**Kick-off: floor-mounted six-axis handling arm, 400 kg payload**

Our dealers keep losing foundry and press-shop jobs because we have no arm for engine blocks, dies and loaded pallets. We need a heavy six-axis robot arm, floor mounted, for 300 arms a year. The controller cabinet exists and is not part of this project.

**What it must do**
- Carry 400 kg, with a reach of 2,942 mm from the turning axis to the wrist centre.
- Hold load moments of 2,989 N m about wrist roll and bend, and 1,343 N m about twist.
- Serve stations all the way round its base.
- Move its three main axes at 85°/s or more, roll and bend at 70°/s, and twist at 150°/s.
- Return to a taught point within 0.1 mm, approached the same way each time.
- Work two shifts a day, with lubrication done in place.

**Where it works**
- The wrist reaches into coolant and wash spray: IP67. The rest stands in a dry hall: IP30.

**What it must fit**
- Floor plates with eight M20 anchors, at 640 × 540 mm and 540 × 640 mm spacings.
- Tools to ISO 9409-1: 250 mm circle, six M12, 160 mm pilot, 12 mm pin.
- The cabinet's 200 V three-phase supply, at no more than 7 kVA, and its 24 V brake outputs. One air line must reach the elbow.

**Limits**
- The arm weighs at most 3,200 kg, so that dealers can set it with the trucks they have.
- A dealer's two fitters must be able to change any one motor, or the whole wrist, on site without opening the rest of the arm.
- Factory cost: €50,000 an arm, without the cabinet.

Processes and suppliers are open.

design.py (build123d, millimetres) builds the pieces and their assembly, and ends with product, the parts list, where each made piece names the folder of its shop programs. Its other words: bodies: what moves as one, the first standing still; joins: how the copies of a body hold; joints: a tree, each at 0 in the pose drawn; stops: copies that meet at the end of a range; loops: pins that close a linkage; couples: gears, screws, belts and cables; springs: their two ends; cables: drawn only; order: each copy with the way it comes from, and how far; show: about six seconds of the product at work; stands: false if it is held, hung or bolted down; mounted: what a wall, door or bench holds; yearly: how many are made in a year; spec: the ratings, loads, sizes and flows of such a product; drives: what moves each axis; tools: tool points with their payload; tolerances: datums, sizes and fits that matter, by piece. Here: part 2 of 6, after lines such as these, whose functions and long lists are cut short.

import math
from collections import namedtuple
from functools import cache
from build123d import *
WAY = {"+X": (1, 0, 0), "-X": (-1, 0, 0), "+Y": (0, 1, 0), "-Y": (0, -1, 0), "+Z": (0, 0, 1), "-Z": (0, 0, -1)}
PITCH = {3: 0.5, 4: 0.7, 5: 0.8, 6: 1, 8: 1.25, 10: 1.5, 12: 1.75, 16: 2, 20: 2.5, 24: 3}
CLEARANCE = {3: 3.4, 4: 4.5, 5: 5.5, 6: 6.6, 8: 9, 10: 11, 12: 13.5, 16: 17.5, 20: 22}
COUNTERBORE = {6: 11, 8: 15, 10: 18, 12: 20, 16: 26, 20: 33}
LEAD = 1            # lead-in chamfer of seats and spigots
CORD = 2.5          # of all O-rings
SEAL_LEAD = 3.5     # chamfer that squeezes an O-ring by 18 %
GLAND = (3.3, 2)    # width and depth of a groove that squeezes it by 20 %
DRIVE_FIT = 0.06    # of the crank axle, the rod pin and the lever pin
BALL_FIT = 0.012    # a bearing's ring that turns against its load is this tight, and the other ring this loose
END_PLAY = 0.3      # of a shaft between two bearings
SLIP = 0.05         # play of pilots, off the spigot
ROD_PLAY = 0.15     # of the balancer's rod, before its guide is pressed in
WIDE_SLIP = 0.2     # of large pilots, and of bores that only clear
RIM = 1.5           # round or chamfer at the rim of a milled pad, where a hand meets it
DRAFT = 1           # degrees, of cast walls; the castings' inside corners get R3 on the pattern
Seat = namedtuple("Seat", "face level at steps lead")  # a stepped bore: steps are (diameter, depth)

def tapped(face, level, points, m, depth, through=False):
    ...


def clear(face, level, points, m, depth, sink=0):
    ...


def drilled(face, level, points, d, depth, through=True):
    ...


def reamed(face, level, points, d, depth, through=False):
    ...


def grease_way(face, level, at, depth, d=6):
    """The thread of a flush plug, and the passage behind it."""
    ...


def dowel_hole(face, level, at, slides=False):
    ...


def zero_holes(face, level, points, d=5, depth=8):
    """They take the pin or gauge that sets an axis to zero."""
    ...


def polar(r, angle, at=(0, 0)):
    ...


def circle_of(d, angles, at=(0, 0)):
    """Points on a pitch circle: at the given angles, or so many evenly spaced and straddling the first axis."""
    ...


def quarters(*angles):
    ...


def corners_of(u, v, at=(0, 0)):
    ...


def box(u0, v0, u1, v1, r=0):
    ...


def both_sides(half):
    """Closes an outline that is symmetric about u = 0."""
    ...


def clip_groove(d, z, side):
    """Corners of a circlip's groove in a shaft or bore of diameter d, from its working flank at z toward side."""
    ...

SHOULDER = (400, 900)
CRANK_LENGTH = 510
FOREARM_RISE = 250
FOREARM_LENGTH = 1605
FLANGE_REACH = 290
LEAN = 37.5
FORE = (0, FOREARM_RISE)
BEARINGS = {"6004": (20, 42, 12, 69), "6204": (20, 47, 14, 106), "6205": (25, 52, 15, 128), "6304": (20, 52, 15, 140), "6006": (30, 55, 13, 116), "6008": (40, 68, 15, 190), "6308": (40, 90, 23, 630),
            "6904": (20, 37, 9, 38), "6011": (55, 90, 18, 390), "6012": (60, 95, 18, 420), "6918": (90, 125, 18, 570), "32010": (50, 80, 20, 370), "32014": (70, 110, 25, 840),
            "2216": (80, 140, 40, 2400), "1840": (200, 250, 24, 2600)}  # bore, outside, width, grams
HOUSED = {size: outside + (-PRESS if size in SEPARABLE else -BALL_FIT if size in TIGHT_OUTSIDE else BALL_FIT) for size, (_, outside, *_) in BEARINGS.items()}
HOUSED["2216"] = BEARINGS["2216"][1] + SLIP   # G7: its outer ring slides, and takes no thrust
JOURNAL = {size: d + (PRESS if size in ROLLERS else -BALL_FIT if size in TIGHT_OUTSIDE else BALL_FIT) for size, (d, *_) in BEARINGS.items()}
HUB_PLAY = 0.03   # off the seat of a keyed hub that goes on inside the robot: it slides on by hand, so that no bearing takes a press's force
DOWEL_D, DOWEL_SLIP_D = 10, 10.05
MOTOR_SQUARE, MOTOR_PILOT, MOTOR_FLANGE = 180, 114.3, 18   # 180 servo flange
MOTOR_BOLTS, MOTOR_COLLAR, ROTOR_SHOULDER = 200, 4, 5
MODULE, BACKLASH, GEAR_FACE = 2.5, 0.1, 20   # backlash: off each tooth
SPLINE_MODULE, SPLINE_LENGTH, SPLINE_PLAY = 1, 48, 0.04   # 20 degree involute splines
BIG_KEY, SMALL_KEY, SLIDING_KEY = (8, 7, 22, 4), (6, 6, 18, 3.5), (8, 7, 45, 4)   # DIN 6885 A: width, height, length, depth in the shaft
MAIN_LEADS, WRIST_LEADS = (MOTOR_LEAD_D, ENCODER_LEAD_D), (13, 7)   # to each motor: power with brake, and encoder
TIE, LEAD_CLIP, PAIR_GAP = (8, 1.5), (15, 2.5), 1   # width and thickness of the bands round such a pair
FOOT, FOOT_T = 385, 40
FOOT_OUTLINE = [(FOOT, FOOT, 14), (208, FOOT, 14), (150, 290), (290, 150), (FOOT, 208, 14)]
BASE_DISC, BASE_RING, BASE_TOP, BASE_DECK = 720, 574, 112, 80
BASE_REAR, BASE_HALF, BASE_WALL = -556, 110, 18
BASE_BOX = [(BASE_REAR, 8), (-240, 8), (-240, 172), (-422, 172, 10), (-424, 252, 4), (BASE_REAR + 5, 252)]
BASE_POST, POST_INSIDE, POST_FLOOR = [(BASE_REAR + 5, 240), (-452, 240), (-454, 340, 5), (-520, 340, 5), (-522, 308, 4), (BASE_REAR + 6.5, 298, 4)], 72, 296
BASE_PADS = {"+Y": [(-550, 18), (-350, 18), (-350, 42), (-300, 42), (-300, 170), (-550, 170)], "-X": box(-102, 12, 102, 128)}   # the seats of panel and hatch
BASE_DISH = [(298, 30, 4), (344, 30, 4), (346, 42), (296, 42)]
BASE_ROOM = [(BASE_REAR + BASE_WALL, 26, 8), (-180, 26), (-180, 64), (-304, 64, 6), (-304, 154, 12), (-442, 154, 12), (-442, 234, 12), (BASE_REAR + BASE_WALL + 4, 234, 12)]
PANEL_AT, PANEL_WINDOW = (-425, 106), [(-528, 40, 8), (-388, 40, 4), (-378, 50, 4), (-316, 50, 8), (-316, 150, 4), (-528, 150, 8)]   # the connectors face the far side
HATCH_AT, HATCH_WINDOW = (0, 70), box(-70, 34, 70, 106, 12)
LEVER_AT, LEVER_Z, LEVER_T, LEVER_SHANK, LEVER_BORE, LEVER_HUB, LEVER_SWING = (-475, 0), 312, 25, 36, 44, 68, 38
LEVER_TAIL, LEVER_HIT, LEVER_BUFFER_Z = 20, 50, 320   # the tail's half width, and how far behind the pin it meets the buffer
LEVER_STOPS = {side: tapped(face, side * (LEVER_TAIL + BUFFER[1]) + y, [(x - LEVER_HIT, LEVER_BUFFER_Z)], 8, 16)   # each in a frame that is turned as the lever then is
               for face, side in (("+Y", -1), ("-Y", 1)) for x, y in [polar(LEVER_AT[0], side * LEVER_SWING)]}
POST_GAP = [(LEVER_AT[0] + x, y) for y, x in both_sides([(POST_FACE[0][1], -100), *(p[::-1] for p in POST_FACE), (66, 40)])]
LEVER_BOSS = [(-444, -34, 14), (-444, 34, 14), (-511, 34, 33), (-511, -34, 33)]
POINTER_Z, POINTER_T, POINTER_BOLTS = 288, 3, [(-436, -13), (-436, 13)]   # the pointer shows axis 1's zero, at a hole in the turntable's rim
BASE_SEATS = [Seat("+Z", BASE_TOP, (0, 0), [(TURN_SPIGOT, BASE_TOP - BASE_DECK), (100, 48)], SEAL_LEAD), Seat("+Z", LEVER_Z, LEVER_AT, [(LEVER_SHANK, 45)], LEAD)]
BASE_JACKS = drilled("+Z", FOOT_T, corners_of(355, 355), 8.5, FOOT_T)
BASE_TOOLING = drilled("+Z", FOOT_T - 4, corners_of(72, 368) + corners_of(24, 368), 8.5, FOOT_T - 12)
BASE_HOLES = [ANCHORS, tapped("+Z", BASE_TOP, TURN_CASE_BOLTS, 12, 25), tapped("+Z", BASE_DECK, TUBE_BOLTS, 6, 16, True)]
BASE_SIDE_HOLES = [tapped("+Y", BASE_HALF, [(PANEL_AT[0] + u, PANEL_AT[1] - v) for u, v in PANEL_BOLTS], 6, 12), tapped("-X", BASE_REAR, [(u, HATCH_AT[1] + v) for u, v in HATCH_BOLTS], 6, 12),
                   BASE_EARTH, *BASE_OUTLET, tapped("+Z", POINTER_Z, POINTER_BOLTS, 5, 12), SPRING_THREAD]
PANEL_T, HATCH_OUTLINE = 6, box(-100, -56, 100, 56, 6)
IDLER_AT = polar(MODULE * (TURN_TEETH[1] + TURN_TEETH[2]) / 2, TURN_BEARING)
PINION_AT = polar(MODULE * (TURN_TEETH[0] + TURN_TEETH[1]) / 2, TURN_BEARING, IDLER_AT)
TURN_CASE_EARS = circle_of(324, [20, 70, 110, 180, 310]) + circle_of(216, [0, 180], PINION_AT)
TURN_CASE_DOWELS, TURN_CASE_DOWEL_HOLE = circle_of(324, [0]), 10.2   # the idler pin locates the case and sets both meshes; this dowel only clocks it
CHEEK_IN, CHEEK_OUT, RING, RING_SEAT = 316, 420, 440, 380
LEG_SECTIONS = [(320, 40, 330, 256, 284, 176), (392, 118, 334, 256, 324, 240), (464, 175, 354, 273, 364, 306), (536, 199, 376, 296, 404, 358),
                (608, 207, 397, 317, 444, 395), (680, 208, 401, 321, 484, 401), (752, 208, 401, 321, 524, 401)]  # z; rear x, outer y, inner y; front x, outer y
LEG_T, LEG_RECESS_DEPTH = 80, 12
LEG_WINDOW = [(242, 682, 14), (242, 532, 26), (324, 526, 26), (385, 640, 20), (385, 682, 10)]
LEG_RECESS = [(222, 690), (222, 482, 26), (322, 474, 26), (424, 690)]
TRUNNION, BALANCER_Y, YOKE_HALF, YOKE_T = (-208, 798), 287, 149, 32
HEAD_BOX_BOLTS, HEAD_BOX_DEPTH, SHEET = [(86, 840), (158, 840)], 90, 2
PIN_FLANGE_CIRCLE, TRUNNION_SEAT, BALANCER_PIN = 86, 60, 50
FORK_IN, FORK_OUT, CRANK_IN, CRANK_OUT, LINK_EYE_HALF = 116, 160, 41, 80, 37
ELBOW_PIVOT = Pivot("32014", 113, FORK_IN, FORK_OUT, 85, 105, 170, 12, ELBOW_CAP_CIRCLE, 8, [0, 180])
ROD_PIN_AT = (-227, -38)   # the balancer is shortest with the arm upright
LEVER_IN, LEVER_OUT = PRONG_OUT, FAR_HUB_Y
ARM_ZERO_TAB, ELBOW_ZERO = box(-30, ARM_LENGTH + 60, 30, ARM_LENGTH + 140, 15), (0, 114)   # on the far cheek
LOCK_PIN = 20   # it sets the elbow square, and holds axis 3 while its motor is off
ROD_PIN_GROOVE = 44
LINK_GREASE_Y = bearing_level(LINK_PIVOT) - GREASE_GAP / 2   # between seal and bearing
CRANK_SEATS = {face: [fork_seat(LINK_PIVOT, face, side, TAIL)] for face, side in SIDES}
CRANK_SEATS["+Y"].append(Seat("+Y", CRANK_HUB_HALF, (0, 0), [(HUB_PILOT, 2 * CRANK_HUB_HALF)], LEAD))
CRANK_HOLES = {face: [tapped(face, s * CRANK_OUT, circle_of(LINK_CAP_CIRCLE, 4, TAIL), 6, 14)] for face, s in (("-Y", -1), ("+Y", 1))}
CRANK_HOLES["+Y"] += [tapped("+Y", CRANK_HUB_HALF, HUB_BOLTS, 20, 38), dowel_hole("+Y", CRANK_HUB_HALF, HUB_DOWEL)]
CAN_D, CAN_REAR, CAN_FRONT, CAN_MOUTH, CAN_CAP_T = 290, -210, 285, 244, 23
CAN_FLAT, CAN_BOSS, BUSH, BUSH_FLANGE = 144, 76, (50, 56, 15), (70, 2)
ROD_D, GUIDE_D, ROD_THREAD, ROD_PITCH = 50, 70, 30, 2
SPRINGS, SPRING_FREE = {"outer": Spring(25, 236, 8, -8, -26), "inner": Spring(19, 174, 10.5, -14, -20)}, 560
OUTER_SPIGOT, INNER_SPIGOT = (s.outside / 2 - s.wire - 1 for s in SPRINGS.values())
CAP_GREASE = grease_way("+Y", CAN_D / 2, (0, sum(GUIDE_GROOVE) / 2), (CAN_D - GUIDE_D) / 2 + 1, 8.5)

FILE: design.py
GUIDE_HOLE = drilled("+Y", GUIDE_D / 2, CAP_GREASE[0].points, 4, (GUIDE_D - ROD_D) / 2)
EYE_NECK, EYE_HALF, ROD_LENGTH = 68, 20, 465   # the eye is screwed home on the rod with thread lock
EYE_OUTLINE = [(-44, 44, 43), (44, 44, 43), (44, -20, 30), (28, -EYE_NECK, 4), (-28, -EYE_NECK, 4), (-44, -20, 30)]
# The eye's spherical bearing slides on its pin, 7 to either side: the trunnions alone place the balancer, and no error or give of the yoke cocks the rod
Spherical = namedtuple("Spherical", "bore outside inner_width outer_width ball")
EYE_BEARING = Spherical(40, 62, 28, 22, 53)   # GE 40
EYE_SEAT = Seat("+Y", EYE_HALF, (0, 0), [(EYE_BEARING.outside - BALL_FIT, EYE_HALF + EYE_BEARING.outer_width / 2), (EYE_BEARING.outside - 6, 2 * EYE_HALF)], LEAD)
ROD = [(0, 34), (ROD_THREAD / 2, 34, -2), (ROD_THREAD / 2, 5), (13.5, 5), (13.5, 0), (ROD_D / 2 - ROD_PLAY / 2, 0, -LEAD), (ROD_D / 2 - ROD_PLAY / 2, -ROD_LENGTH, -LEAD), (13.5, -ROD_LENGTH),
       (13.5, -ROD_LENGTH - 5), (ROD_THREAD / 2, -ROD_LENGTH - 5), (ROD_THREAD / 2, -ROD_LENGTH - 42, -2), (0, -ROD_LENGTH - 42)]
SPRING_PLATE = [(15.25, 0, -0.5), (INNER_SPIGOT, 0, -2), (INNER_SPIGOT, SPRINGS["inner"].on_plate), (OUTER_SPIGOT, SPRINGS["inner"].on_plate, -1), (OUTER_SPIGOT, SPRINGS["outer"].on_plate),
                (118, SPRINGS["outer"].on_plate, -1), (118, -40, -2), (34, -40, -1), (34, -16), (15.25, -16, -0.5)]
EYE_RUN = [s + e - t for s, e, t in zip(SHOULDER, polar(math.hypot(*ROD_PIN_AT), math.degrees(math.atan2(*ROD_PIN_AT[::-1])) - LEAN), TRUNNION)]
EYE_Z = math.hypot(*EYE_RUN)
PLATE_Z = EYE_Z - EYE_NECK - ROD_LENGTH
SPRING_FITTED = {which: CAN_FRONT + s.on_cap - PLATE_Z - s.on_plate for which, s in SPRINGS.items()}
TRUNNION_SHOULDER = CAN_FLAT + BUSH_FLANGE[1] + 0.2 - YOKE_HALF - YOKE_T
TRUNNION_PIN = [(0, 10), (55, 10, -1.5), (55, 0), (TRUNNION_SEAT / 2 - SLIP / 2, 0), (TRUNNION_SEAT / 2 - SLIP / 2, TRUNNION_SHOULDER, -0.5), (BALANCER_PIN / 2 - SLIP / 2, TRUNNION_SHOULDER),
                (BALANCER_PIN / 2 - SLIP / 2, TRUNNION_SHOULDER - BUSH[2] - 3, -LEAD), (0, TRUNNION_SHOULDER - BUSH[2] - 3)]
TRUNNION_PIN_HOLES = clear("+Z", 10, circle_of(PIN_FLANGE_CIRCLE, 6), 8, 10, 4)
ROD_PIN_SEAT, LEVER_HALF = (BALANCER_PIN + DRIVE_FIT) / 2, (LEVER_OUT - LEVER_IN) / 2
ROD_JOURNAL, ROD_PIN_END = (EYE_BEARING.bore - HUB_PLAY) / 2, BALANCER_Y + EYE_HALF + 2 - LEVER_IN
ROD_PIN = [(0, -6), (30, -6, -1), (30, 0), (ROD_PIN_SEAT, 0), (ROD_PIN_SEAT, LEVER_HALF - 7), (ROD_PIN_GROOVE / 2, LEVER_HALF - 7), (ROD_PIN_GROOVE / 2, LEVER_HALF + 7), (ROD_PIN_SEAT, LEVER_HALF + 7),
           (ROD_PIN_SEAT, 2 * LEVER_HALF, -LEAD), (ROD_JOURNAL + 1.5, 2 * LEVER_HALF, 2), (ROD_JOURNAL + 1.5, 2 * LEVER_HALF + 4),
           (ROD_JOURNAL, 2 * LEVER_HALF + 4), (ROD_JOURNAL, ROD_PIN_END, -LEAD), (0, ROD_PIN_END)]

# ---------------------------------------------------------------- upper arm (origin at the elbow, x along the forearm)
HOUSING_REAR, HOUSING_FRONT, HOUSING_HALF = -335, 255, 110
HOUSING_TUBE = [(0, HOUSING_REAR), (127.5, HOUSING_REAR), (127.5, -208, 24), (111, -175, 24), (111, HOUSING_FRONT, RIM), (0, HOUSING_FRONT)]
HOUSING_SIDE = [(222, FOREARM_RISE), (222, 72, 5), (192, 70, 5), (92, -56, 20), (0, -104, 88), (-76, -56, 60), (-96, -27, 30), (-296, -19, 6), (-296, FOREARM_RISE)]
HOUSING_ROOM = [(202, 230), (202, 92, 8), (182, 90), (78, -40, 12), (0, -80, 68), (-60, -42, 40), (-86, -7, 40), (-276, 1, 10), (-276, 230)]
HOUSING_TAIL = [(-270, 150), (-332, 150), (-332, 97, 6), (-440, 97, 40), (-585, 62, 66), (-585, -50, 66), (-500, -80, 66), (-312, -17, 60), (-270, -17)]
TAIL_GAP = [(-620, 140), (-440, 140), (-425, 79, 10), (-290, 79, 30), (-270, 99), (-270, 2), (-330, 2), (-330, -140), (-620, -140)]
HOUSING_PAD = [(-290, 122, 8), (-120, 122, 8), (-120, 26, 8), (-222, 26, 8), (-222, -12, 8), (-290, -12, 8)]
GUSSET, GUSSET_Y = [(-384, 122, 4), (-298, 122, 4), (-298, 248, 3)], (186, 202)
ELBOW_BOX, ELBOW_BOX_Y = [(-424, 0), (-300, 0), (-300, 95), (-424, 95)], -170
ELBOW_BOX_TOP, ELBOW_BOX_UNDER = [(-376, -150), (-342, -150)], [(-376, -150)]
ELBOW_LUG, ELBOW_BLOCK, ELBOW_BLOCK_TOP = 14, box(-390, -166, -336, -112), 78
# six plugs stand on the block's rear face, a row for each motor; the harness's plug comes in from the side
ELBOW_FACE, ELBOW_FACE_X, ELBOW_PLUG_X, HARNESS_PLUG_Y = box(-166, 4, -112, 91, 3), -396, -428, -82
ELBOW_PLUGS, ELBOW_PLUG_Z = [(-151, 26), (-123, 16)], {4: 77.5, 5: 47.5, 6: 17.5}   # power and encoder: y and diameter
ELBOW_BLOCK_THREAD = tapped("-Z", SHEET + ELBOW_LUG, ELBOW_BOX_UNDER, 5, 16)
HARNESS_EXIT, HARNESS_HOLE = (-360, 47), 44
CABLE_WAY, CABLE_WAY_HALF = [(-160, -120), (125, -120), (125, -30), (70, 10), (-160, 10)], 38   # open all round the underside of the pivot's boss
ELBOW_EARTH = tapped("-Y", 2 - CRANK_OUT, [(-318, 36)], 6, 12)
AIR_OUTLET, ELBOW_COVER, ELBOW_WINDOW = (-222, 52), (66, 44), (46, 30)   # the port sits in the cover of a hand hole on the far side
ELBOW_COVER_HOLES = clear("+Z", PANEL_T, corners_of(ELBOW_COVER[0] - 10, ELBOW_COVER[1] - 16), 6, PANEL_T)
AIR_THREAD = tapped("+Z", PANEL_T, [(0, 0)], 16, PANEL_T, True)
TAIL_BUFFERS, TAIL_BUFFER_Z = [(-205, -55), (-205, 55)], -26
TAIL_PAD = box(-228, -78, -182, 78, 10)
HOUSING_GREASE = [grease_way("-Z", -76, (-CRANK_LENGTH + 10, side * LINK_GREASE_Y), 40, 4) for side in (-1, 1)]
POSTS, POST_SEAT = [(-5, 0), (150, 0)], 363
POST = [(0, -16), (6, -16, -1.2), (6, -4), (4.7, -4), (4.7, 0), (11, 0, -0.5), (11, 40, -1), (0, 40)]
POST_THREAD = tapped("+Z", 40, [(0, 0)], 10, 18)
WRIST_MOTOR_X, WRIST_CENTRES = -500, 130
WRIST_TRAINS = {4: (90, 26, 78, -402), 5: (205, 34, 70, -444), 6: (335, 42, 62, -474)}   # axis: direction of its motor, pinion, wheel, rear of the teeth
WRIST_MOTORS = {axis: polar(WRIST_CENTRES, train[0], FORE) for axis, train in WRIST_TRAINS.items()}
GEARCASE_BOLTS = circle_of(230, [train[0] + a for train in WRIST_TRAINS.values() for a in (-18, 0, 18)], FORE)
GEARCASE_DOWELS = circle_of(230, [30, 150], FORE)
GEARCASE_OUTLINE = both_sides([(212, 102, 28), (212, 290, 24), (104, 362, 30), (100, 490, 28)])
GEARCASE_ROOM = both_sides([(198, 116, 20), (198, 282, 20), (90, 354, 30), (86, 476, 20)])
GEARCASE_CONE = [(0, -520), (272, -520), (270, -408), (128, -348, 20), (127.5, HOUSING_REAR), (0, HOUSING_REAR)]
GEARCASE_INNER_CONE = [(0, -484), (270, -484), (270, -422), (103, -352), (103, -320), (0, -320)]
GEARCASE_SEATS = [Seat("-X", WRIST_MOTOR_X, at, [(MOTOR_PILOT, 16)], LEAD) for at in WRIST_MOTORS.values()]
GEARCASE_SCREWS = clear("-X", -372, GEARCASE_BOLTS, 10, 37, 21)
GEARCASE_PLUG = tapped("-Y", -108, [(-442, 398)], 10, 24, True)
GEARCASE_OUTLET = tapped("+Y", 212, [(-460, 150)], 10, 16, True)
# a clip on a pillar holds motor 6's leads above the sweep of the link's heel
CLIP_THREAD, CLIP_PILLAR, CLIP_REACH = tapped("-X", WRIST_MOTOR_X, [(0, 126)], 8, 16, True), 110, 26
CLIP_HOLE, CLIP_LOOP = clear("+Z", LEAD_CLIP[1], [(0, 0)], 8, LEAD_CLIP[1]), Pos(0, CLIP_REACH, WRIST_LEADS[0] + LEAD_CLIP[1] + PAIR_GAP / 2 + 0.5) * Rot(90, 0, 0)
GEARCASE_HOLES = [tapped("-X", WRIST_MOTOR_X, [p for at in WRIST_MOTORS.values() for p in circle_of(MOTOR_BOLTS, 4, at)], 12, 20), GEARCASE_SCREWS, reamed("+X", HOUSING_REAR, GEARCASE_DOWELS, DOWEL_SLIP_D, 14)]
GEARCASE_TOOLING = drilled("+X", HOUSING_REAR, circle_of(230, [train[0] + 9 for train in WRIST_TRAINS.values()], FORE), 6.8, 28)
HOUSING_TOOLING = drilled("+X", -300, corners_of(160, 25, (0, 165)), 9, 22)
POCKET_ANGLES = quarters(22.5, 37.5, 52.5, 67.5)
TUBE_CIRCLE, NOSE_CIRCLE, TUBE_PILOT, NOSE_PILOT = 192, 174, 150, 130
ELBOW_PIN_SEAT = BEARINGS[ELBOW_PIVOT.bearing][0]
# Each wrist wheel has a nose that runs in a lip seal, in the housing or in the wheel before it; behind the seal a circlip holds the bearing of the wheel's shaft
WHEEL_SEALS, SHAFT_BEARINGS = {4: (75, 100, 10), 5: (52, 72, 8), 6: (30, 55, 7)}, {4: ("6012", HOUSING_REAR + 16), 5: ("6008", -391), 6: ("6304", -439)}   # the bearing, and its rear face
TUBE_BEARING_X, HOUSING_WALL_X = SHAFT_BEARINGS[4][1], -295
HOUSING_SEATS = {"-X": [Seat("-X", HOUSING_REAR, FORE, [WHEEL_SEALS[4][1:], (HOUSED["6012"], TUBE_BEARING_X + 18 - HOUSING_REAR), (84, HOUSING_WALL_X - HOUSING_REAR)], LEAD)], "+X": [Seat("+X", HOUSING_FRONT, FORE, [(TUBE_PILOT, 30)], LEAD)],
                 "-Y": [Seat("-Y", -ELBOW_PIVOT.middle, (0, 0), [(ELBOW_PIN_SEAT, ELBOW_PIVOT.middle)], LEAD), *CRANK_SEATS["-Y"]],
                 "+Y": [Seat("+Y", ELBOW_PIVOT.middle, (0, 0), [(ELBOW_PIN_SEAT, ELBOW_PIVOT.middle)], LEAD), CRANK_SEATS["+Y"][0]]}
HOUSING_HOLES = {"-X": [tapped("-X", HOUSING_REAR, GEARCASE_BOLTS, 10, 22), reamed("-X", HOUSING_REAR, GEARCASE_DOWELS, DOWEL_D, 18)],
                 "+X": [tapped("+X", HOUSING_FRONT, circle_of(TUBE_CIRCLE, POCKET_ANGLES, FORE), 12, 21), dowel_hole("+X", HOUSING_FRONT, polar(TUBE_CIRCLE / 2, 0, FORE))],
                 "-Y": CRANK_HOLES["-Y"], "+Y": [CRANK_HOLES["+Y"][0], zero_holes("+Y", ELBOW_PIVOT.middle, [ELBOW_ZERO], LOCK_PIN, 18)],
                 "jig": [tapped("+Z", POST_SEAT, POSTS, 12, 22, True), tapped("+Z", 95 - SHEET, ELBOW_BOX_TOP, 5, ELBOW_LUG, True), clear("-Z", SHEET, ELBOW_BOX_UNDER, 5, ELBOW_LUG),
                         tapped("+Y", HOUSING_HALF, [(AIR_OUTLET[0] + u, AIR_OUTLET[1] + v) for u, v in ELBOW_COVER_HOLES.points], 6, 13), ELBOW_EARTH, tapped("-Z", TAIL_BUFFER_Z, TAIL_BUFFERS, 8, 14),
                         *(h for way in HOUSING_GREASE for h in way), drilled("-Y", -118, [(-60, 107), (-53, 98)], 5, 8, False), drilled("-Y", -118, [(-76, 73), (-68, 79), (-60, 85)], 3.3, 6, False)]}
NOSE_X, BELL_X = 712, 1228
TUBE_LENGTH, NOSE_LENGTH = NOSE_X - HOUSING_FRONT, BELL_X - NOSE_X
FOREARM_TUBE = [(66, -8), (TUBE_PILOT / 2 - WIDE_SLIP / 2, -8, -LEAD), (TUBE_PILOT / 2 - WIDE_SLIP / 2, 0), (110, 0), (110, 23), (103.5, TUBE_LENGTH - 54), (106, TUBE_LENGTH - 50), (106, TUBE_LENGTH, -LEAD),
                (NOSE_PILOT / 2, TUBE_LENGTH, -LEAD), (NOSE_PILOT / 2, TUBE_LENGTH - 34), (90, TUBE_LENGTH - 70, 20), (93, 200, 30), (70, 150, 30), (66, 20)]
TUBE_POCKET = [(85, 25), (125, 25), (125, 192), (85, 135, 30)]
TUBE_SCREWS = clear("+Z", 25, circle_of(TUBE_CIRCLE, POCKET_ANGLES), 12, 25, 2)
TUBE_DOWELS = [dowel_hole("-Z", 0, (TUBE_CIRCLE / 2, 0), True), dowel_hole("+Z", TUBE_LENGTH, (NOSE_CIRCLE / 2, 0))]
TUBE_THREADS = tapped("+Z", TUBE_LENGTH, circle_of(NOSE_CIRCLE, POCKET_ANGLES), 10, 22)
ROLL_SPIGOT, ROLL_CASE_BOLTS, ROLL_CARRIER_BOLTS = 230, circle_of(264, 12), circle_of(176, [30 * k for k in range(12)])
ROLL_DOWEL, NOSE_WALL = polar(66, 15), 436   # the wall and its seal close the grease room of the axis 4 reducer
FOREARM_NOSE = [(56, -8), (NOSE_PILOT / 2 - WIDE_SLIP / 2, -8, -LEAD), (NOSE_PILOT / 2 - WIDE_SLIP / 2, 0), (99, 0), (99, 26), (95.5, 232), (96.5, 238), (96.5, 372), (95.5, 376), (95.5, 428, 70), (148, 484, 24), (148, NOSE_LENGTH, -LEAD),
                (ROLL_SPIGOT / 2, NOSE_LENGTH, -SEAL_LEAD), (ROLL_SPIGOT / 2, NOSE_LENGTH - 36), (104, NOSE_LENGTH - 36), (104, 474, 8), (68, NOSE_WALL, 10), (42.5, NOSE_WALL, -LEAD), (42.5, NOSE_WALL - 11),
                (37, NOSE_WALL - 11), (37, NOSE_WALL - 18), (78, NOSE_WALL - 18, 6), (82, 330), (82, 200, 30), (62, 150, 30), (56, 20)]
NOSE_POCKET = [(76, 28), (115, 28), (115, 196), (76, 138, 30)]
NOSE_SCREWS, NOSE_DOWEL = clear("+Z", 28, circle_of(NOSE_CIRCLE, POCKET_ANGLES), 10, 28, 2), dowel_hole("-Z", 0, (NOSE_CIRCLE / 2, 0), True)
NOSE_THREADS = tapped("+Z", NOSE_LENGTH, ROLL_CASE_BOLTS, 12, 24)
NOSE_PADS = [(0, 254), (0, 356)]
NOSE_MARKS = [tapped("+Y", 106, NOSE_PADS, 8, 12), zero_holes("-X", -146, [(y, 468) for y in (-20, -7, 7, 20)])]
NOSE_GREASE = [grease_way(face, side * 141, (0, 472), 48) for face, side in (("+Y", 1), ("-Y", -1))]
ROLL_FLANGE, ROLL_OUT = 44, 86
ROLL_CASE_HOLES = clear("+Z", ROLL_FLANGE, ROLL_CASE_BOLTS, 12, ROLL_FLANGE)
# the three concentric shafts, each located at its wheel; their front ends slide, the outer one on a key and the inner two in splines, so that they can grow and the wrist draws off
Shaft = namedtuple("Shaft", "stock bore seat rear front front_seat key_at key rings teeth")
SHAFTS = {4: Shaft(61, 48, 60, -374, 1222, 97, -348, BIG_KEY, (), 0),
          5: Shaft(41, 27, 40, -422, FOREARM_LENGTH - 196, 0, -407, BIG_KEY, (500,), 39),
          6: Shaft(21, 0, 20, -469, FOREARM_LENGTH - 150, 0, -456, SMALL_KEY, (190, 820), 19)}
SLIDING_KEY_AT = 1194
# too long for the lathe, they are ground from drawn stock: a sharp-edged ring against each low step is the bearing's shoulder
ABUTMENTS = {4: (68, 4), 5: (46, 3), 6: (25, 3)}   # outside, width
SHAFT_STEPS = {axis: x + BEARINGS[size][2] + ABUTMENTS[axis][1] for axis, (size, x) in SHAFT_BEARINGS.items()}
GUIDE_RING, GUIDE_RING_PLAY, SHAFT_CHAMFER = 20, 0.3, 1
WHEEL_SEAT, WHEEL_WASHER = SHAFTS[6].rear - 1, (6.6, 30, 4)   # an end screw clamps the axis 6 wheel against its bearing
WHEEL_THREAD = tapped("-Z", SHAFTS[6].rear, [(0, 0)], 6, 18)
Hub = namedtuple("Hub", "rear d neck set_screw")   # neck: where its nose begins
WHEEL_HUBS = {4: Hub(-404, 84, -338, -355), 5: Hub(-450, 68, -406, -415), 6: Hub(-476, 40, -453, None)}
SET_SCREWS = {axis: tapped("+Y", hub.d / 2, [(0, hub.set_screw)], 8, (hub.d - SHAFTS[axis].seat) / 2 + 0.5, True) for axis, hub in WHEEL_HUBS.items() if hub.set_screw}
PINION_SEAT, PINION_HUB = 62, 56

# ---------------------------------------------------------------- wrist (origin at its centre)
ADAPTER_X, ADAPTER_T = BELL_X + ROLL_OUT, 58
NECK_X, NECK_D, WRIST_HUB, WRIST_HUB_HALF = ADAPTER_X + ADAPTER_T - FOREARM_LENGTH, 125, 170, 70
NECK_BOLTS, NECK_PILOT = circle_of(150, 12), 100
ADAPTER_RING, ADAPTER_FLOOR = 93, 5 + GLAND[1]   # an O-ring lies on each face, inside the screws
NECK_SHIM = (80, 90, 2)   # laminated, in a recess behind the neck's rear bearing: it is peeled or added to until the stub has 0.05 of end play
SHIM_SEAT = ADAPTER_T - ADAPTER_FLOOR - NECK_SHIM[2]
ADAPTER = [(36, GLAND[1], -1), (ADAPTER_RING / 2 + CORD, GLAND[1]), (ADAPTER_RING / 2 + CORD, 0), (100, 0), (100, -3, -LEAD), (118, -3, -1), (111, ADAPTER_T, -3), (NECK_PILOT / 2, ADAPTER_T, -LEAD),
           (NECK_PILOT / 2, ADAPTER_T - 5.2), (ADAPTER_RING / 2 + CORD, ADAPTER_T - 5.2), (ADAPTER_RING / 2 + CORD, ADAPTER_T - ADAPTER_FLOOR),
           ((NECK_SHIM[1] + WIDE_SLIP) / 2, ADAPTER_T - ADAPTER_FLOOR), ((NECK_SHIM[1] + WIDE_SLIP) / 2, SHIM_SEAT), (36, SHIM_SEAT, -1)]
ADAPTER_SCREWS = clear("+Z", ADAPTER_T, ROLL_CARRIER_BOLTS, 12, ADAPTER_T, 26)
ADAPTER_THREADS = tapped("+Z", ADAPTER_T, NECK_BOLTS, 12, 20)
NECK_DOWEL, ADAPTER_FLAT = polar(66, 0), 107
ADAPTER_DOWELS = [dowel_hole("-Z", 0, ROLL_DOWEL), dowel_hole("+Z", ADAPTER_T, NECK_DOWEL)]
ADAPTER_ZERO = zero_holes("-X", -ADAPTER_FLAT, [(0, ADAPTER_T - 14)], depth=5)
ADAPTER_TOOLING = drilled("+Z", SHIM_SEAT, circle_of(82, [15, 195]), 6.8, SHIM_SEAT)
NECK = [(0, NECK_X - 5), (NECK_PILOT / 2 - WIDE_SLIP / 2, NECK_X - 5, -LEAD), (NECK_PILOT / 2 - WIDE_SLIP / 2, NECK_X), (88, NECK_X), (88, NECK_X + 20), (NECK_D / 2 + 3, NECK_X + 20), (NECK_D / 2 + 3, NECK_X + 23),
        (NECK_D / 2, NECK_X + 28), (NECK_D / 2, -40), (0, -40)]
NECK_BEARING_X = -85
NECK_SEAT = Seat("-X", NECK_X - 5, (0, 0), [(HOUSED["6308"], NECK_BEARING_X - NECK_X + 5)], LEAD)
NECK_SCREWS, NECK_DOWEL_HOLE = clear("+X", NECK_X + 20, NECK_BOLTS, 12, 20), dowel_hole("-X", NECK_X, NECK_DOWEL, True)
STUB_REAR, STUB_FRONT, STUB_BEARING_X = NECK_X - ADAPTER_FLOOR, -50, -130
WRIST_HUB_PROFILE = [(0, -WRIST_HUB_HALF), (WRIST_HUB / 2, -WRIST_HUB_HALF, 3), (WRIST_HUB / 2, 50), (76, 62), (76, WRIST_HUB_HALF), (0, WRIST_HUB_HALF)]
HUB_RINGS = {"-Y": 155, "+Y": 80}   # bores of the O-rings in the hub's faces, outside the screws
BODY_OUTLET = grease_way("-Z", -WRIST_HUB / 2, (0, 0), 44)
BEND_CARRIER_BOLTS = circle_of(132, [s * a for s in (1, -1) for a in (15, 45, 75, 105, 135)])
BEND_CASE_BOLTS, BEND_SPIGOT, BEND_FLANGE = circle_of(238, 16), 216, 260
CARTRIDGE_CIRCLE, CARTRIDGE_PILOT, CARTRIDGE_TOP, CROSS_SHAFT_2 = 70, 58, 122, (135, 0)
BODY_SEATS = [Seat("-Y", -WRIST_HUB_HALF, (0, 0), [(92, 20)], LEAD), Seat("+Y", WRIST_HUB_HALF, (0, 0), [(CARTRIDGE_PILOT, 25)], LEAD)]
BODY_HOLES = [tapped("-Y", -WRIST_HUB_HALF, BEND_CARRIER_BOLTS, 16, 26), tapped("+Y", WRIST_HUB_HALF, circle_of(CARTRIDGE_CIRCLE, 6), 6, 17)]
BODY_MARKS = zero_holes("-Y", -63, [(-188, -22), (-188, 22)])
TILT_IN, TILT_NEAR, TILT_FAR, TILT_FACE, TILT_RING = 76, 140, 155, 208, 304
TILT_NOSE = [(0, 97), (60, 97, 10), (122, 134, 10), (122, TILT_FACE - 8), (117, TILT_FACE), (0, TILT_FACE)]
TILT_BOSS = [(0, 40), (41, 40), (46, 60), (53, 66), (53, TILT_IN + 1), (0, TILT_IN + 1)]   # round the second cartridge
TILT_PLUGS = [grease_way(face, s * 122, (160, 0), 46) for face, s in (("+Z", 1), ("-Z", -1))]
TILT_PLUGS += [grease_way("+Z", 99.5, (35, 140), 38), grease_way("-Z", -94, (CROSS_SHAFT_2[0], 140), 23)]   # of the cross gears' pocket
TILT_BRIDGE = [(60, 137), (196, 66, 8), (196, -66, 8), (60, -137)]
TILT_PAD, TILT_PAD_Y = box(156, -31, 183, 31, 3), -137   # it carries the holes for the zero gauge
TILT_CHEEK = [(-100, 106, 96), (228, 88, 84), (228, -88, 84), (-100, -106, 96)]
TILT_CHAMBER = [(0, 107), (34, 107, 4), (78, 140, 10), (80, 220), (0, 220)]
GEAR_POCKET, GEAR_POCKET_Y, TILT_CLIP_Y = 148, 124, 116   # a circlip holds the far bearing's outer ring; its inner ring floats
TILT_BEARING_Y = TILT_CLIP_Y - BEARINGS["6918"][2]
TWIST_SPIGOT, TWIST_CASE_BOLTS, TWIST_CARRIER_BOLTS, TWIST_OUT = 180, circle_of(212, 12), circle_of(116, 12), 48
COVER_BOLTS = circle_of(282, [30 + 60 * k for k in range(6)])
GEAR_COVER_BOLTS = circle_of(172, [90, 150, 210, 270]) + circle_of(162, [80, 25, -25, -80], CROSS_SHAFT_2)
TILT_SEATS = {"-Y": [Seat("-Y", -TILT_NEAR, (0, 0), [(BEND_SPIGOT, TILT_NEAR - TILT_IN + 0.5)], SEAL_LEAD)],
              "+Y": [*(Seat("+Y", TILT_FAR, at, [(GEAR_POCKET, TILT_FAR - GEAR_POCKET_Y)], 0) for at in ((0, 0), CROSS_SHAFT_2)),
                     Seat("+Y", GEAR_POCKET_Y, (0, 0), [(HOUSED["6918"], GEAR_POCKET_Y - TILT_BEARING_Y), (110, GEAR_POCKET_Y - TILT_IN)], LEAD),
                     Seat("+Y", GEAR_POCKET_Y, CROSS_SHAFT_2, [(BEARINGS["6918"][0] + WIDE_SLIP, GEAR_POCKET_Y - WRIST_HUB_HALF), (CARTRIDGE_PILOT, GEAR_POCKET_Y - 45)], LEAD)],
              "+X": [Seat("+X", TILT_FACE, (0, 0), [(TWIST_SPIGOT, 22)], SEAL_LEAD)]}
TILT_HOLES = {"-Y": [tapped("-Y", -TILT_NEAR, BEND_CASE_BOLTS, 10, 18), tapped("-Y", -TILT_NEAR, COVER_BOLTS, 6, 14)],
              "+Y": [tapped("+Y", TILT_FAR, GEAR_COVER_BOLTS, 6, 13), tapped("+Y", WRIST_HUB_HALF, circle_of(CARTRIDGE_CIRCLE, 6, CROSS_SHAFT_2), 6, 17)],
              "+X": [tapped("+X", TILT_FACE, TWIST_CASE_BOLTS, 10, 21)],
              "jig": [zero_holes("-Y", TILT_PAD_Y, [(170, z) for z in (-20, -7, 7, 20)]), zero_holes("-X", -TILT_RING / 2, [(-100, 0)]), *(h for way in TILT_PLUGS for h in way)]}
BEND_CARRIER_HOLES = clear("+Z", 98, BEND_CARRIER_BOLTS, 16, 98, 20)
BEND_CASE_HOLES = clear("+Z", 95, BEND_CASE_BOLTS, 10, 25)
TWIST_CASE_HOLES = clear("+Z", 12, TWIST_CASE_BOLTS, 10, 12)
WRIST_COVER = [(BEND_FLANGE / 2 + SLIP, 0, -SEAL_LEAD), (149, 0), (148.4, 34, 10), (95, 75, 14), (0, 75), (0, 66), (92, 66, 10), (BEND_FLANGE / 2 + SLIP, 37)]
WRIST_COVER_SCREWS = clear("+Z", 48, COVER_BOLTS, 6, 48, 24)
WRIST_COVER_PLUG_AT = (0, -112)
WRIST_COVER_PLUG = tapped("+Z", 70, [WRIST_COVER_PLUG_AT], 10, 22, True)
WRIST_COVER_JACKS = tapped("-Z", 0, circle_of(282, [110, 290]), 6, 42, True)
GASKET_T, GASKET_SQUEEZED, GEAR_COVER_T = 1, 0.8, 8
GEAR_COVER_SCREWS = clear("+Z", GEAR_COVER_T, GEAR_COVER_BOLTS, 6, GEAR_COVER_T)
CARTRIDGE_IN, CARTRIDGE_OUT = HOUSED["6004"] / 2, JOURNAL["6918"] / 2
CARTRIDGE = [(CARTRIDGE_IN, 45, -0.5), (CARTRIDGE_PILOT / 2 - SLIP / 2, 45, -LEAD), (CARTRIDGE_PILOT / 2 - SLIP / 2, WRIST_HUB_HALF), (CARTRIDGE_OUT, WRIST_HUB_HALF, -0.5), (CARTRIDGE_OUT, CARTRIDGE_TOP, -LEAD),
             (CARTRIDGE_IN, CARTRIDGE_TOP, -0.5), (CARTRIDGE_IN, CARTRIDGE_TOP - 12 - END_PLAY), (18, CARTRIDGE_TOP - 12 - END_PLAY), (18, 58), (CARTRIDGE_IN, 58)]
CARTRIDGE_SCREWS = clear("+Z", CARTRIDGE_TOP, circle_of(CARTRIDGE_CIRCLE, 6), 6, CARTRIDGE_TOP - WRIST_HUB_HALF, 7)
Mitre = namedtuple("Mitre", "teeth face bore hub back front key")   # back and front from the apex
# Shims behind each mitre gear set its depth in the mesh; under the circlip of a small one, a second takes up what the first leaves
GEAR_SHIM = 1
BIG_MITRE, SMALL_MITRE = Mitre(32, 14, 40, 56, -NECK_BEARING_X - GEAR_SHIM, 33, BIG_KEY), Mitre(20, 10, 20, 32, 45, 21.5, SMALL_KEY)
MITRE_CLIP, MITRE_SHIMS = SMALL_MITRE.front - GEAR_SHIM, {"Gear shim": (20.1, 26), "Thrust shim": (20.1, 35), "Big gear shim": (40.1, 50)}
MITRE_SET_SCREW = tapped("+Y", BIG_MITRE.hub / 2, [(0, -58)], 8, (BIG_MITRE.hub - BIG_MITRE.bore) / 2 + 0.5, True)
SMALL_JOURNAL, CLIP_LAND = JOURNAL["6004"], 4   # the length of shaft beyond a gear, with its circlip
CROSS_KEYS, CROSS_TEETH, CROSS_TOP, CROSS_SEAT = (34, 136), 54, CARTRIDGE_TOP + 6 + GEAR_FACE, 20 - HUB_PLAY
CROSS_SHAFT = [(0, MITRE_CLIP - CLIP_LAND), (SMALL_JOURNAL / 2, MITRE_CLIP - CLIP_LAND, -0.5), *clip_groove(SMALL_JOURNAL, MITRE_CLIP, -1)[::-1], (SMALL_JOURNAL / 2, 58), (13, 58),
               (13, CARTRIDGE_TOP - 12), (SMALL_JOURNAL / 2, CARTRIDGE_TOP - 12), (SMALL_JOURNAL / 2, CARTRIDGE_TOP), (CROSS_SEAT / 2, CARTRIDGE_TOP), *clip_groove(CROSS_SEAT, CROSS_TOP, 1),
               (CROSS_SEAT / 2, CROSS_TOP + CLIP_LAND, -0.5), (0, CROSS_TOP + CLIP_LAND)]
CROSS_GEAR = [(10, GEAR_SHIM, -0.5), (18, GEAR_SHIM), (18, 6), (MODULE * (CROSS_TEETH + 2) / 2, 6), (MODULE * (CROSS_TEETH + 2) / 2, 6 + GEAR_FACE), (10, 6 + GEAR_FACE, -0.5)]
CROSS_GEAR_JACKS = tapped("+Z", 6 + GEAR_FACE, circle_of(52, [90, 270]), 6, GEAR_FACE, True)   # two screws lift it out of its pocket
# the wrist's two input stubs, one inside the other: their bearings take the mitre gears' thrust
NEEDLE, THRUST = (20, 28, 16), (20, 35, 4)
STUB_KEYS = {5: -68, 6: -34}
STUB_SOCKETS = {axis: SPLINE_MODULE * (SHAFTS[axis].teeth - 2) / 2 + 0.3 for axis in STUB_KEYS}
STUB_SPLINES = {5: (STUB_REAR, -194), 6: (-186, -148)}   # each ends in a relief for the broach
RELIEFS = {axis: [(r, STUB_SPLINES[axis][1] + 6), (r + 2.9, STUB_SPLINES[axis][1] + 6), (r + 2.9, STUB_SPLINES[axis][1]), (r, STUB_SPLINES[axis][1])] for axis, r in STUB_SOCKETS.items()}
OUTER_STUB = [(STUB_SOCKETS[5], STUB_REAR, -LEAD), (JOURNAL["6011"] / 2, STUB_REAR, -LEAD), (JOURNAL["6011"] / 2, STUB_REAR + 18), (31, STUB_REAR + 18), (31, -180, -1), (25, -180), (25, NECK_BEARING_X - 23),
              (JOURNAL["6308"] / 2, NECK_BEARING_X - 23), (JOURNAL["6308"] / 2, STUB_FRONT, -LEAD), (NEEDLE[1] / 2, STUB_FRONT, -0.5), (NEEDLE[1] / 2, STUB_FRONT - NEEDLE[2]), (13.2, STUB_FRONT - NEEDLE[2]),
              (13.2, STUB_BEARING_X + 9), (HOUSED["6904"] / 2, STUB_BEARING_X + 9), (HOUSED["6904"] / 2, STUB_BEARING_X), (STUB_SOCKETS[5], STUB_BEARING_X), *RELIEFS[5]]
INNER_STUB = [(0, -140), (STUB_SOCKETS[6], -140), *RELIEFS[6], (STUB_SOCKETS[6], STUB_SPLINES[6][0], -LEAD), (16, STUB_SPLINES[6][0], -LEAD), (16, STUB_BEARING_X - 2, -1), (12, STUB_BEARING_X - 2), (12, STUB_BEARING_X),
              (SMALL_JOURNAL / 2, STUB_BEARING_X), *clip_groove(SMALL_JOURNAL, -MITRE_CLIP, 1), (SMALL_JOURNAL / 2, CLIP_LAND - MITRE_CLIP, -0.5), (0, CLIP_LAND - MITRE_CLIP)]
# tool flange: ISO 9409-1, circle 250, M12, pilot 160 H7, pin 12 H7
FLANGE_T, FLANGE_D = FLANGE_REACH - TILT_FACE - TWIST_OUT, 298

TOOL_FLANGE = [(20, 0, -1), (80, 0), (80, -4, -LEAD), (92, -4), (92, 4), (FLANGE_D / 2, 4, -2), (FLANGE_D / 2, FLANGE_T, -2), (80, FLANGE_T, -LEAD), (80, FLANGE_T - 8), (20, FLANGE_T - 8, -1)]
FLANGE_SCREWS = clear("+Z", FLANGE_T - 8, TWIST_CARRIER_BOLTS, 12, FLANGE_T - 8, 13)
FLANGE_HOLES = [FLANGE_SCREWS, tapped("+Z", FLANGE_T, circle_of(250, [30 + 60 * k for k in range(6)]), 12, FLANGE_T - 4, True), reamed("+Z", FLANGE_T, circle_of(250, [0]), 12, FLANGE_T - 4, True),
                drilled("+Z", FLANGE_T, circle_of(275, 8), 13.5, FLANGE_T - 4)]
FLANGE_ZERO = zero_holes("-X", -FLANGE_D / 2, [(0, FLANGE_T / 2 + 2)])


# ================================================================ sketches and features
def spot(face, level, at=(0, 0)):
    point = list(at)
    point.insert("XYZ".index(face[-1]), level)
    return Vector(*point)


def on(face, level=0, at=(0, 0), turn=0):
    """The place on a face, with its z looking out of the face."""
    return Plane(spot(face, level, at), (0, 1, 0) if face[-1] == "X" else (1, 0, 0), WAY[face]).location * Rot(0, 0, turn)


def eased(corners):
    """An outline as a list of (point, middle): middle lies on the arc that leads to the point, or is None on a straight."""
    path = []
    for k, corner in enumerate(corners):
        here, r = Vector(*corner[:2]), corner[2] if len(corner) > 2 else 0
        back, ahead = ((Vector(*corners[i % len(corners)][:2]) - here).normalized() for i in (k - 1, k + 1))
        half = math.radians(back.get_angle(ahead)) / 2
        leg = -r if r <= 0 else r / math.tan(half)
        path.append((here + back * leg, None))
        if r:
            path.append((here + ahead * leg, here + (back + ahead).normalized() * (r / math.sin(half) - r) if r > 0 else None))
    return [((p.X, p.Y), m and (m.X, m.Y)) for p, m in path]


def sketch(axis, level, corners):
    """The face inside an outline, square to an axis."""
    path = [(spot(axis, level, p), m and spot(axis, level, m)) for p, m in eased(corners)]
    return Face(Wire([Edge.make_three_point_arc(a, m, b) if m else Edge.make_line(a, b) for (a, _), (b, m) in zip(path[-1:] + path, path) if (b - a).length > 1e-6]))


def section(corners):
    """A half section (radius, z), to be revolved about Z."""
    return sketch("Y", 0, corners)


def slab(axis, corners, a, b, edge=0):
    """An outline extruded between two levels, its two rims rounded by edge."""
    with BuildPart() as part:
        extrude(sketch(axis, min(a, b), corners), abs(b - a), WAY["+" + axis])
        if edge:
            ends = part.faces().sort_by(getattr(Axis, axis))
            fillet(ends[0].edges() + ends[-1].edges(), edge)
    return part.part


def spun(face, corners, at=(0, 0), level=0, arc=360, turn=0):
    """A half section revolved about the axis that stands on a face."""
    with BuildPart() as part:
        revolve(section(corners), Axis.Z, arc)
    return part.part.moved(on(face, level, at, turn))


def drum(axis, d, a, b, at=(0, 0), edge=0):
    a, b = sorted((a, b))
    return spun("+" + axis, [(0, a), (d / 2, a, edge), (d / 2, b, edge), (0, b)], at)


def tapered(axis, corners, a, b, edge=0, true=None):
    """A slab with draft: it narrows from level a to level b, where its rim is rounded by edge. The outline holds at a, or at the level true."""
    way = WAY["-+"[b > a] + axis]
    with BuildPart() as part:
        extrude(sketch(axis, a, corners), abs(b - a), way)
        draft(part.faces().sort_by(Axis((0, 0, 0), way))[1:-1], Plane(spot(axis, a if true is None else true), z_dir=way), DRAFT)
        if edge:
            fillet(part.faces().sort_by(Axis((0, 0, 0), way))[-1].edges(), edge)
    return part.part


def parted(axis, corners, half, edge=0, true=0):
    """A slab with draft to both sides of the parting through the origin."""
    return tapered(axis, corners, 0, half, edge, true) + tapered(axis, corners, 0, -half, edge, -true)


def inset(length):
    """How far a wall with draft falls back over a length."""
    return abs(length) * math.tan(math.radians(DRAFT))


def boss(axis, d, a, b, at=(0, 0), edge=0, root=0):
    """A drum with draft, of diameter d at level a; edge and root round its rims at b and at a."""
    return spun("+" + axis, [(0, a), (d / 2, a, root), (d / 2 - inset(b - a), b, edge), (0, b)], at)


def bosses(axis, d, half, at=(0, 0), edge=0):
    """A drum with draft to both sides of the parting through the origin."""
    return spun("+" + axis, [(0, -half), (d / 2 - inset(half), -half, edge), (d / 2, 0), (d / 2 - inset(half), half, edge), (0, half)], at)


def gland(face, level, ring, at=(0, 0)):
    """The groove in a face for an O-ring of that bore."""
    return spun(face, box((ring + CORD - GLAND[0]) / 2, -GLAND[1], (ring + CORD + GLAND[0]) / 2, 0), at, level)


def cut(*solids):
    add(list(solids), mode=Mode.SUBTRACT)


def tap_drill(m):
    return round(m - PITCH[m] + 0.01, 1)


def hole_steps(holes):
    """(diameter, depth) of each step of a hole."""
    if holes.kind == "clear":
        return ([(COUNTERBORE[holes.size], holes.sink)] if holes.sink else []) + [(CLEARANCE[holes.size], holes.depth)]
    if holes.kind == "tap" and not holes.through:
        return [(holes.size, holes.depth), (tap_drill(holes.size), holes.depth + 2 * PITCH[holes.size])]
    return [(holes.size, holes.depth)]


def stepped(steps, lead=0):
    """The half section of a stepped bore below z = 0."""
    corners, top = [(0, 0)], 0
    for d, depth in steps:
        corners += [(d / 2 + lead, 0), (d / 2, -lead)] if lead and not top else [(d / 2, top)]
        corners.append((d / 2, top := -depth))
    return corners + [(0, top)]


def drill(*patterns):
    shapes = [(spun("+Z", stepped(hole_steps(holes))), holes) for holes in patterns]
    if shapes:
        cut(*(hole.moved(on(holes.face, holes.level, at)) for hole, holes in shapes for at in holes.points))


def bore(*seats):
    if seats:
        cut(*(spun(seat.face, stepped(seat.steps, seat.lead), seat.at, seat.level) for seat in seats))


def every(table):
    return [item for items in table.values() for item in items]


def turned(corners, *patterns):
    """A piece from the lathe, with its holes."""
    with BuildPart() as part:
        revolve(section(corners), Axis.Z)
        drill(*patterns)
    return part.part


def machined(casting, seats, patterns, milled=()):
    """A casting with its seats bored, its holes drilled, and its grooves and flats milled."""
    with BuildPart() as part:
        add(casting)
        bore(*seats)
        drill(*patterns)
        if milled:
            cut(*milled)
    return part.part


def keyway(width, to, z0, z1):
    return slab("Z", box(0, -width / 2, to, width / 2), z0, z1)


def key_top(d, key):
    """How far from the axis a hub's keyway reaches."""
    return d / 2 - key[3] + key[1] + 0.3


def key_shape(width, length, x0, x1, z):
    return slab("X", box(-width / 2, z - length / 2, width / 2, z + length / 2, width / 2), x0, x1)


def keyseat(key, d, z):
    """The pocket for a parallel key in a shaft of diameter d."""
    return key_shape(key[0], key[2], d / 2 - key[3], d, z)


def half_tooth(teeth, module, backlash, r):
    """Half the angle that a 20 degree involute tooth covers at a radius."""
    pitch = module * teeth / 2
    angle = math.acos(min(pitch * math.cos(math.radians(20)) / r, 1))
    return math.degrees((math.pi * module - 2 * backlash) / (4 * pitch) + math.tan(math.radians(20)) - math.radians(20) - math.tan(angle) + angle)


def spline_socket(teeth):
    """The outline of the broach for a splined socket; a gap lies on +X."""
    flank = [SPLINE_MODULE * (teeth / 2 + height) for height in (-1, -0.45, 0.2, 1.2)]
    return [polar(r, 360 * k / teeth + side * half_tooth(teeth, SPLINE_MODULE, -SPLINE_PLAY, r)) for k in range(teeth) for side in (-1, 1) for r in flank[::-side]]


def gear_rim(teeth, z, module=MODULE, backlash=BACKLASH):
    """The toothed rim of a spur gear or a spline; a tooth stands on +X."""
    pitch = module * teeth / 2
    base, root, tip = pitch * math.cos(math.radians(20)), pitch - 1.25 * module, pitch + module

    def point(r, angle):
        return Vector(*polar(r, angle), z)

    low = root + 0.1 * module
    start, step, edges = max(base, low), 360 / teeth, []
    middle, foot = (start + tip) / 2, half_tooth(teeth, module, backlash, start)
    for a in (k * step for k in range(teeth)):
        rise, fall = ([point(r, a + side * half_tooth(teeth, module, backlash, r)) for r in (start, middle, tip)] for side in (-1, 1))
        edges += [Edge.make_three_point_arc(*rise), Edge.make_line(rise[2], fall[2]), Edge.make_three_point_arc(*fall[::-1]),
                  Edge.make_three_point_arc(point(low, a + foot), point(root, a + step / 2), point(low, a + step - foot))]
        edges += [Edge.make_line(point(low, a + side * foot), point(start, a + side * foot)) for side in (-1, 1) if start > low]
    return Face(Wire(edges), [Wire.make_circle(root - 2, Plane.XY.offset(z))])


def folded_tray(outline, walls, depth, holes=()):
    """Sheet lid whose outer face is z = 0, with walls bent up to z = depth on the listed edges of its anticlockwise outline."""
    bend = 2 * SHEET
    with BuildPart() as part:
        extrude(sketch("Z", 0, tray_floor(outline, walls)), SHEET, WAY["+Z"])
        for start, along, length in tray_walls(outline, walls):
            profile = [(0, 0), (bend, 0, bend), (bend, depth), (SHEET, depth), (SHEET, SHEET, SHEET), (0, SHEET)]
            add(slab("Y", profile, 0, length).moved(Plane((*start, 0), (along[1], -along[0], 0), WAY["+Z"]).location))
        drill(*holes)
    return part.part


def tray_floor(outline, walls):
    """The flat part of a tray: its outline, set in by the bend on each edge that has a wall."""
    points, floor = [Vector(*p) for p in outline], []
    for k, here in enumerate(points):
        a, b = (here - points[k - 1]).normalized(), (points[(k + 1) % len(points)] - here).normalized()
        ia, ib = (2 * SHEET * (e % len(points) in walls) for e in (k - 1, k))
        corner = here + (b * ia - a * ib) / a.cross(b).Z
        floor.append((corner.X, corner.Y))
    return floor


def tray_walls(outline, walls):
    """Start, direction and length of each wall; the corners stay open."""
    floor = [Vector(*p) for p in tray_floor(outline, walls)]
    edges = [(floor[k], floor[(k + 1) % len(floor)] - floor[k]) for k in walls]
    return [(tuple(a + run.normalized() * SHEET)[:2], tuple(run.normalized())[:2], run.length - 2 * SHEET) for a, run in edges]


# ================================================================ castings: each as moulded, then as machined
@cache
def base_casting():
    top = BASE_POST[2][1]
    with BuildPart() as part:
        revolve(section([(0, 0), (BASE_DISC / 2, 0), (BASE_DISC / 2 - inset(FOOT_T), FOOT_T - 2, 5), (BASE_RING / 2 + 1.4, FOOT_T - 2, 8), (BASE_RING / 2, BASE_TOP, RIM), (0, BASE_TOP)]), Axis.Z)
        cut(spun("+Z", BASE_DISH))
        foot = tapered("Z", FOOT_OUTLINE, 0, FOOT_T)
        add([foot.rotate(Axis.Z, a) for a in quarters(0)])
        add([tapered("Z", box(292, -215, FOOT - 6, 215, 8), 0, FOOT_T - 4).rotate(Axis.Z, a) for a in (90, 270)])
        add(tapered("Z", box(350, -60, FOOT, 60, 8), 0, FOOT_T - 4))
        trunk = slab("Y", BASE_BOX, -BASE_HALF, BASE_HALF) + slab("Y", BASE_POST, -BASE_HALF, BASE_HALF)
        add(trunk & tapered("Z", box(-600, -BASE_HALF, -200, BASE_HALF), 0, top))
        cut(tapered("Z", POST_GAP, top + 1, POST_FLOOR, true=LEVER_BUFFER_Z), tapered("Z", box(-600, -POST_INSIDE + 2, -514, POST_INSIDE - 2), top + 1, BASE_BOX[-1][1], true=POST_FLOOR))
        add([slab("Y", BASE_PADS["+Y"], BASE_HALF - 8, BASE_HALF), slab("X", BASE_PADS["-X"], BASE_REAR, BASE_REAR + 8)])
        add([tapered("Z", LEVER_BOSS, 240, LEVER_Z), tapered("Z", box(-456, -23, -426, 23, 4), 240, POINTER_Z)])
        cut(boss("Z", BASE_RING + 11, 200, BASE_TOP))
        cut(boss("Z", 480, -1, BASE_DECK - 16), *(slab("X", box(-85, -10, 85, 8, 6), 0, 400).rotate(Axis.Z, a) for a in (90, 270)))
        cut(slab("Y", BASE_ROOM, BASE_WALL - BASE_HALF, BASE_HALF - BASE_WALL), slab("X", HATCH_WINDOW, BASE_REAR - 1, BASE_REAR + 30), slab("Y", PANEL_WINDOW, 0, BASE_HALF + 1))
    return part.part


def make_base():
    studs = [spun("+Z", stepped(hole_steps(holes))).moved(Rot(0, 0, -side * LEVER_SWING) * on(holes.face, holes.level, holes.points[0])) for side, holes in LEVER_STOPS.items()]
    return machined(base_casting(), BASE_SEATS, [*BASE_HOLES, BASE_JACKS, BASE_TOOLING, *BASE_SIDE_HOLES], studs)


def head_leg(side):
    """The leg that leans out from the turntable to a shoulder ring."""
    with BuildPart() as part:
        loft([sketch("Z", z, [(rear, side * outer, 14), (front, side * nose, 14), (front + 1, side * (nose - LEG_T), 14), (rear - 1, side * inner, 14)])
              for z, rear, outer, inner, front, nose in LEG_SECTIONS])
        skin = part.part.moved(Pos(0, side * (LEG_T - LEG_RECESS_DEPTH), 0))
        cut(skin & tapered("Y", LEG_RECESS, side * 450, side * 150, true=side * CHEEK_IN))
        cut(tapered("Y", LEG_WINDOW, side * 150, side * 450, true=side * CHEEK_IN))
    return part.part


def turn_case_foot(z0, z1, grow=0, edge=0):
    """The footprint of the axis 1 gearcase."""
    rounds = [(290, (0, 0)), (150, IDLER_AT), (114, PINION_AT), *((44, at) for at in TURN_CASE_EARS + TURN_CASE_DOWELS)]
    return [*(boss("Z", d + grow, z0, z1, at, edge) for d, at in rounds), tapered("Z", box(-108, -21 - grow / 2, 108, 21 + grow / 2), z0, z1, edge).moved(Pos(*PINION_AT))]
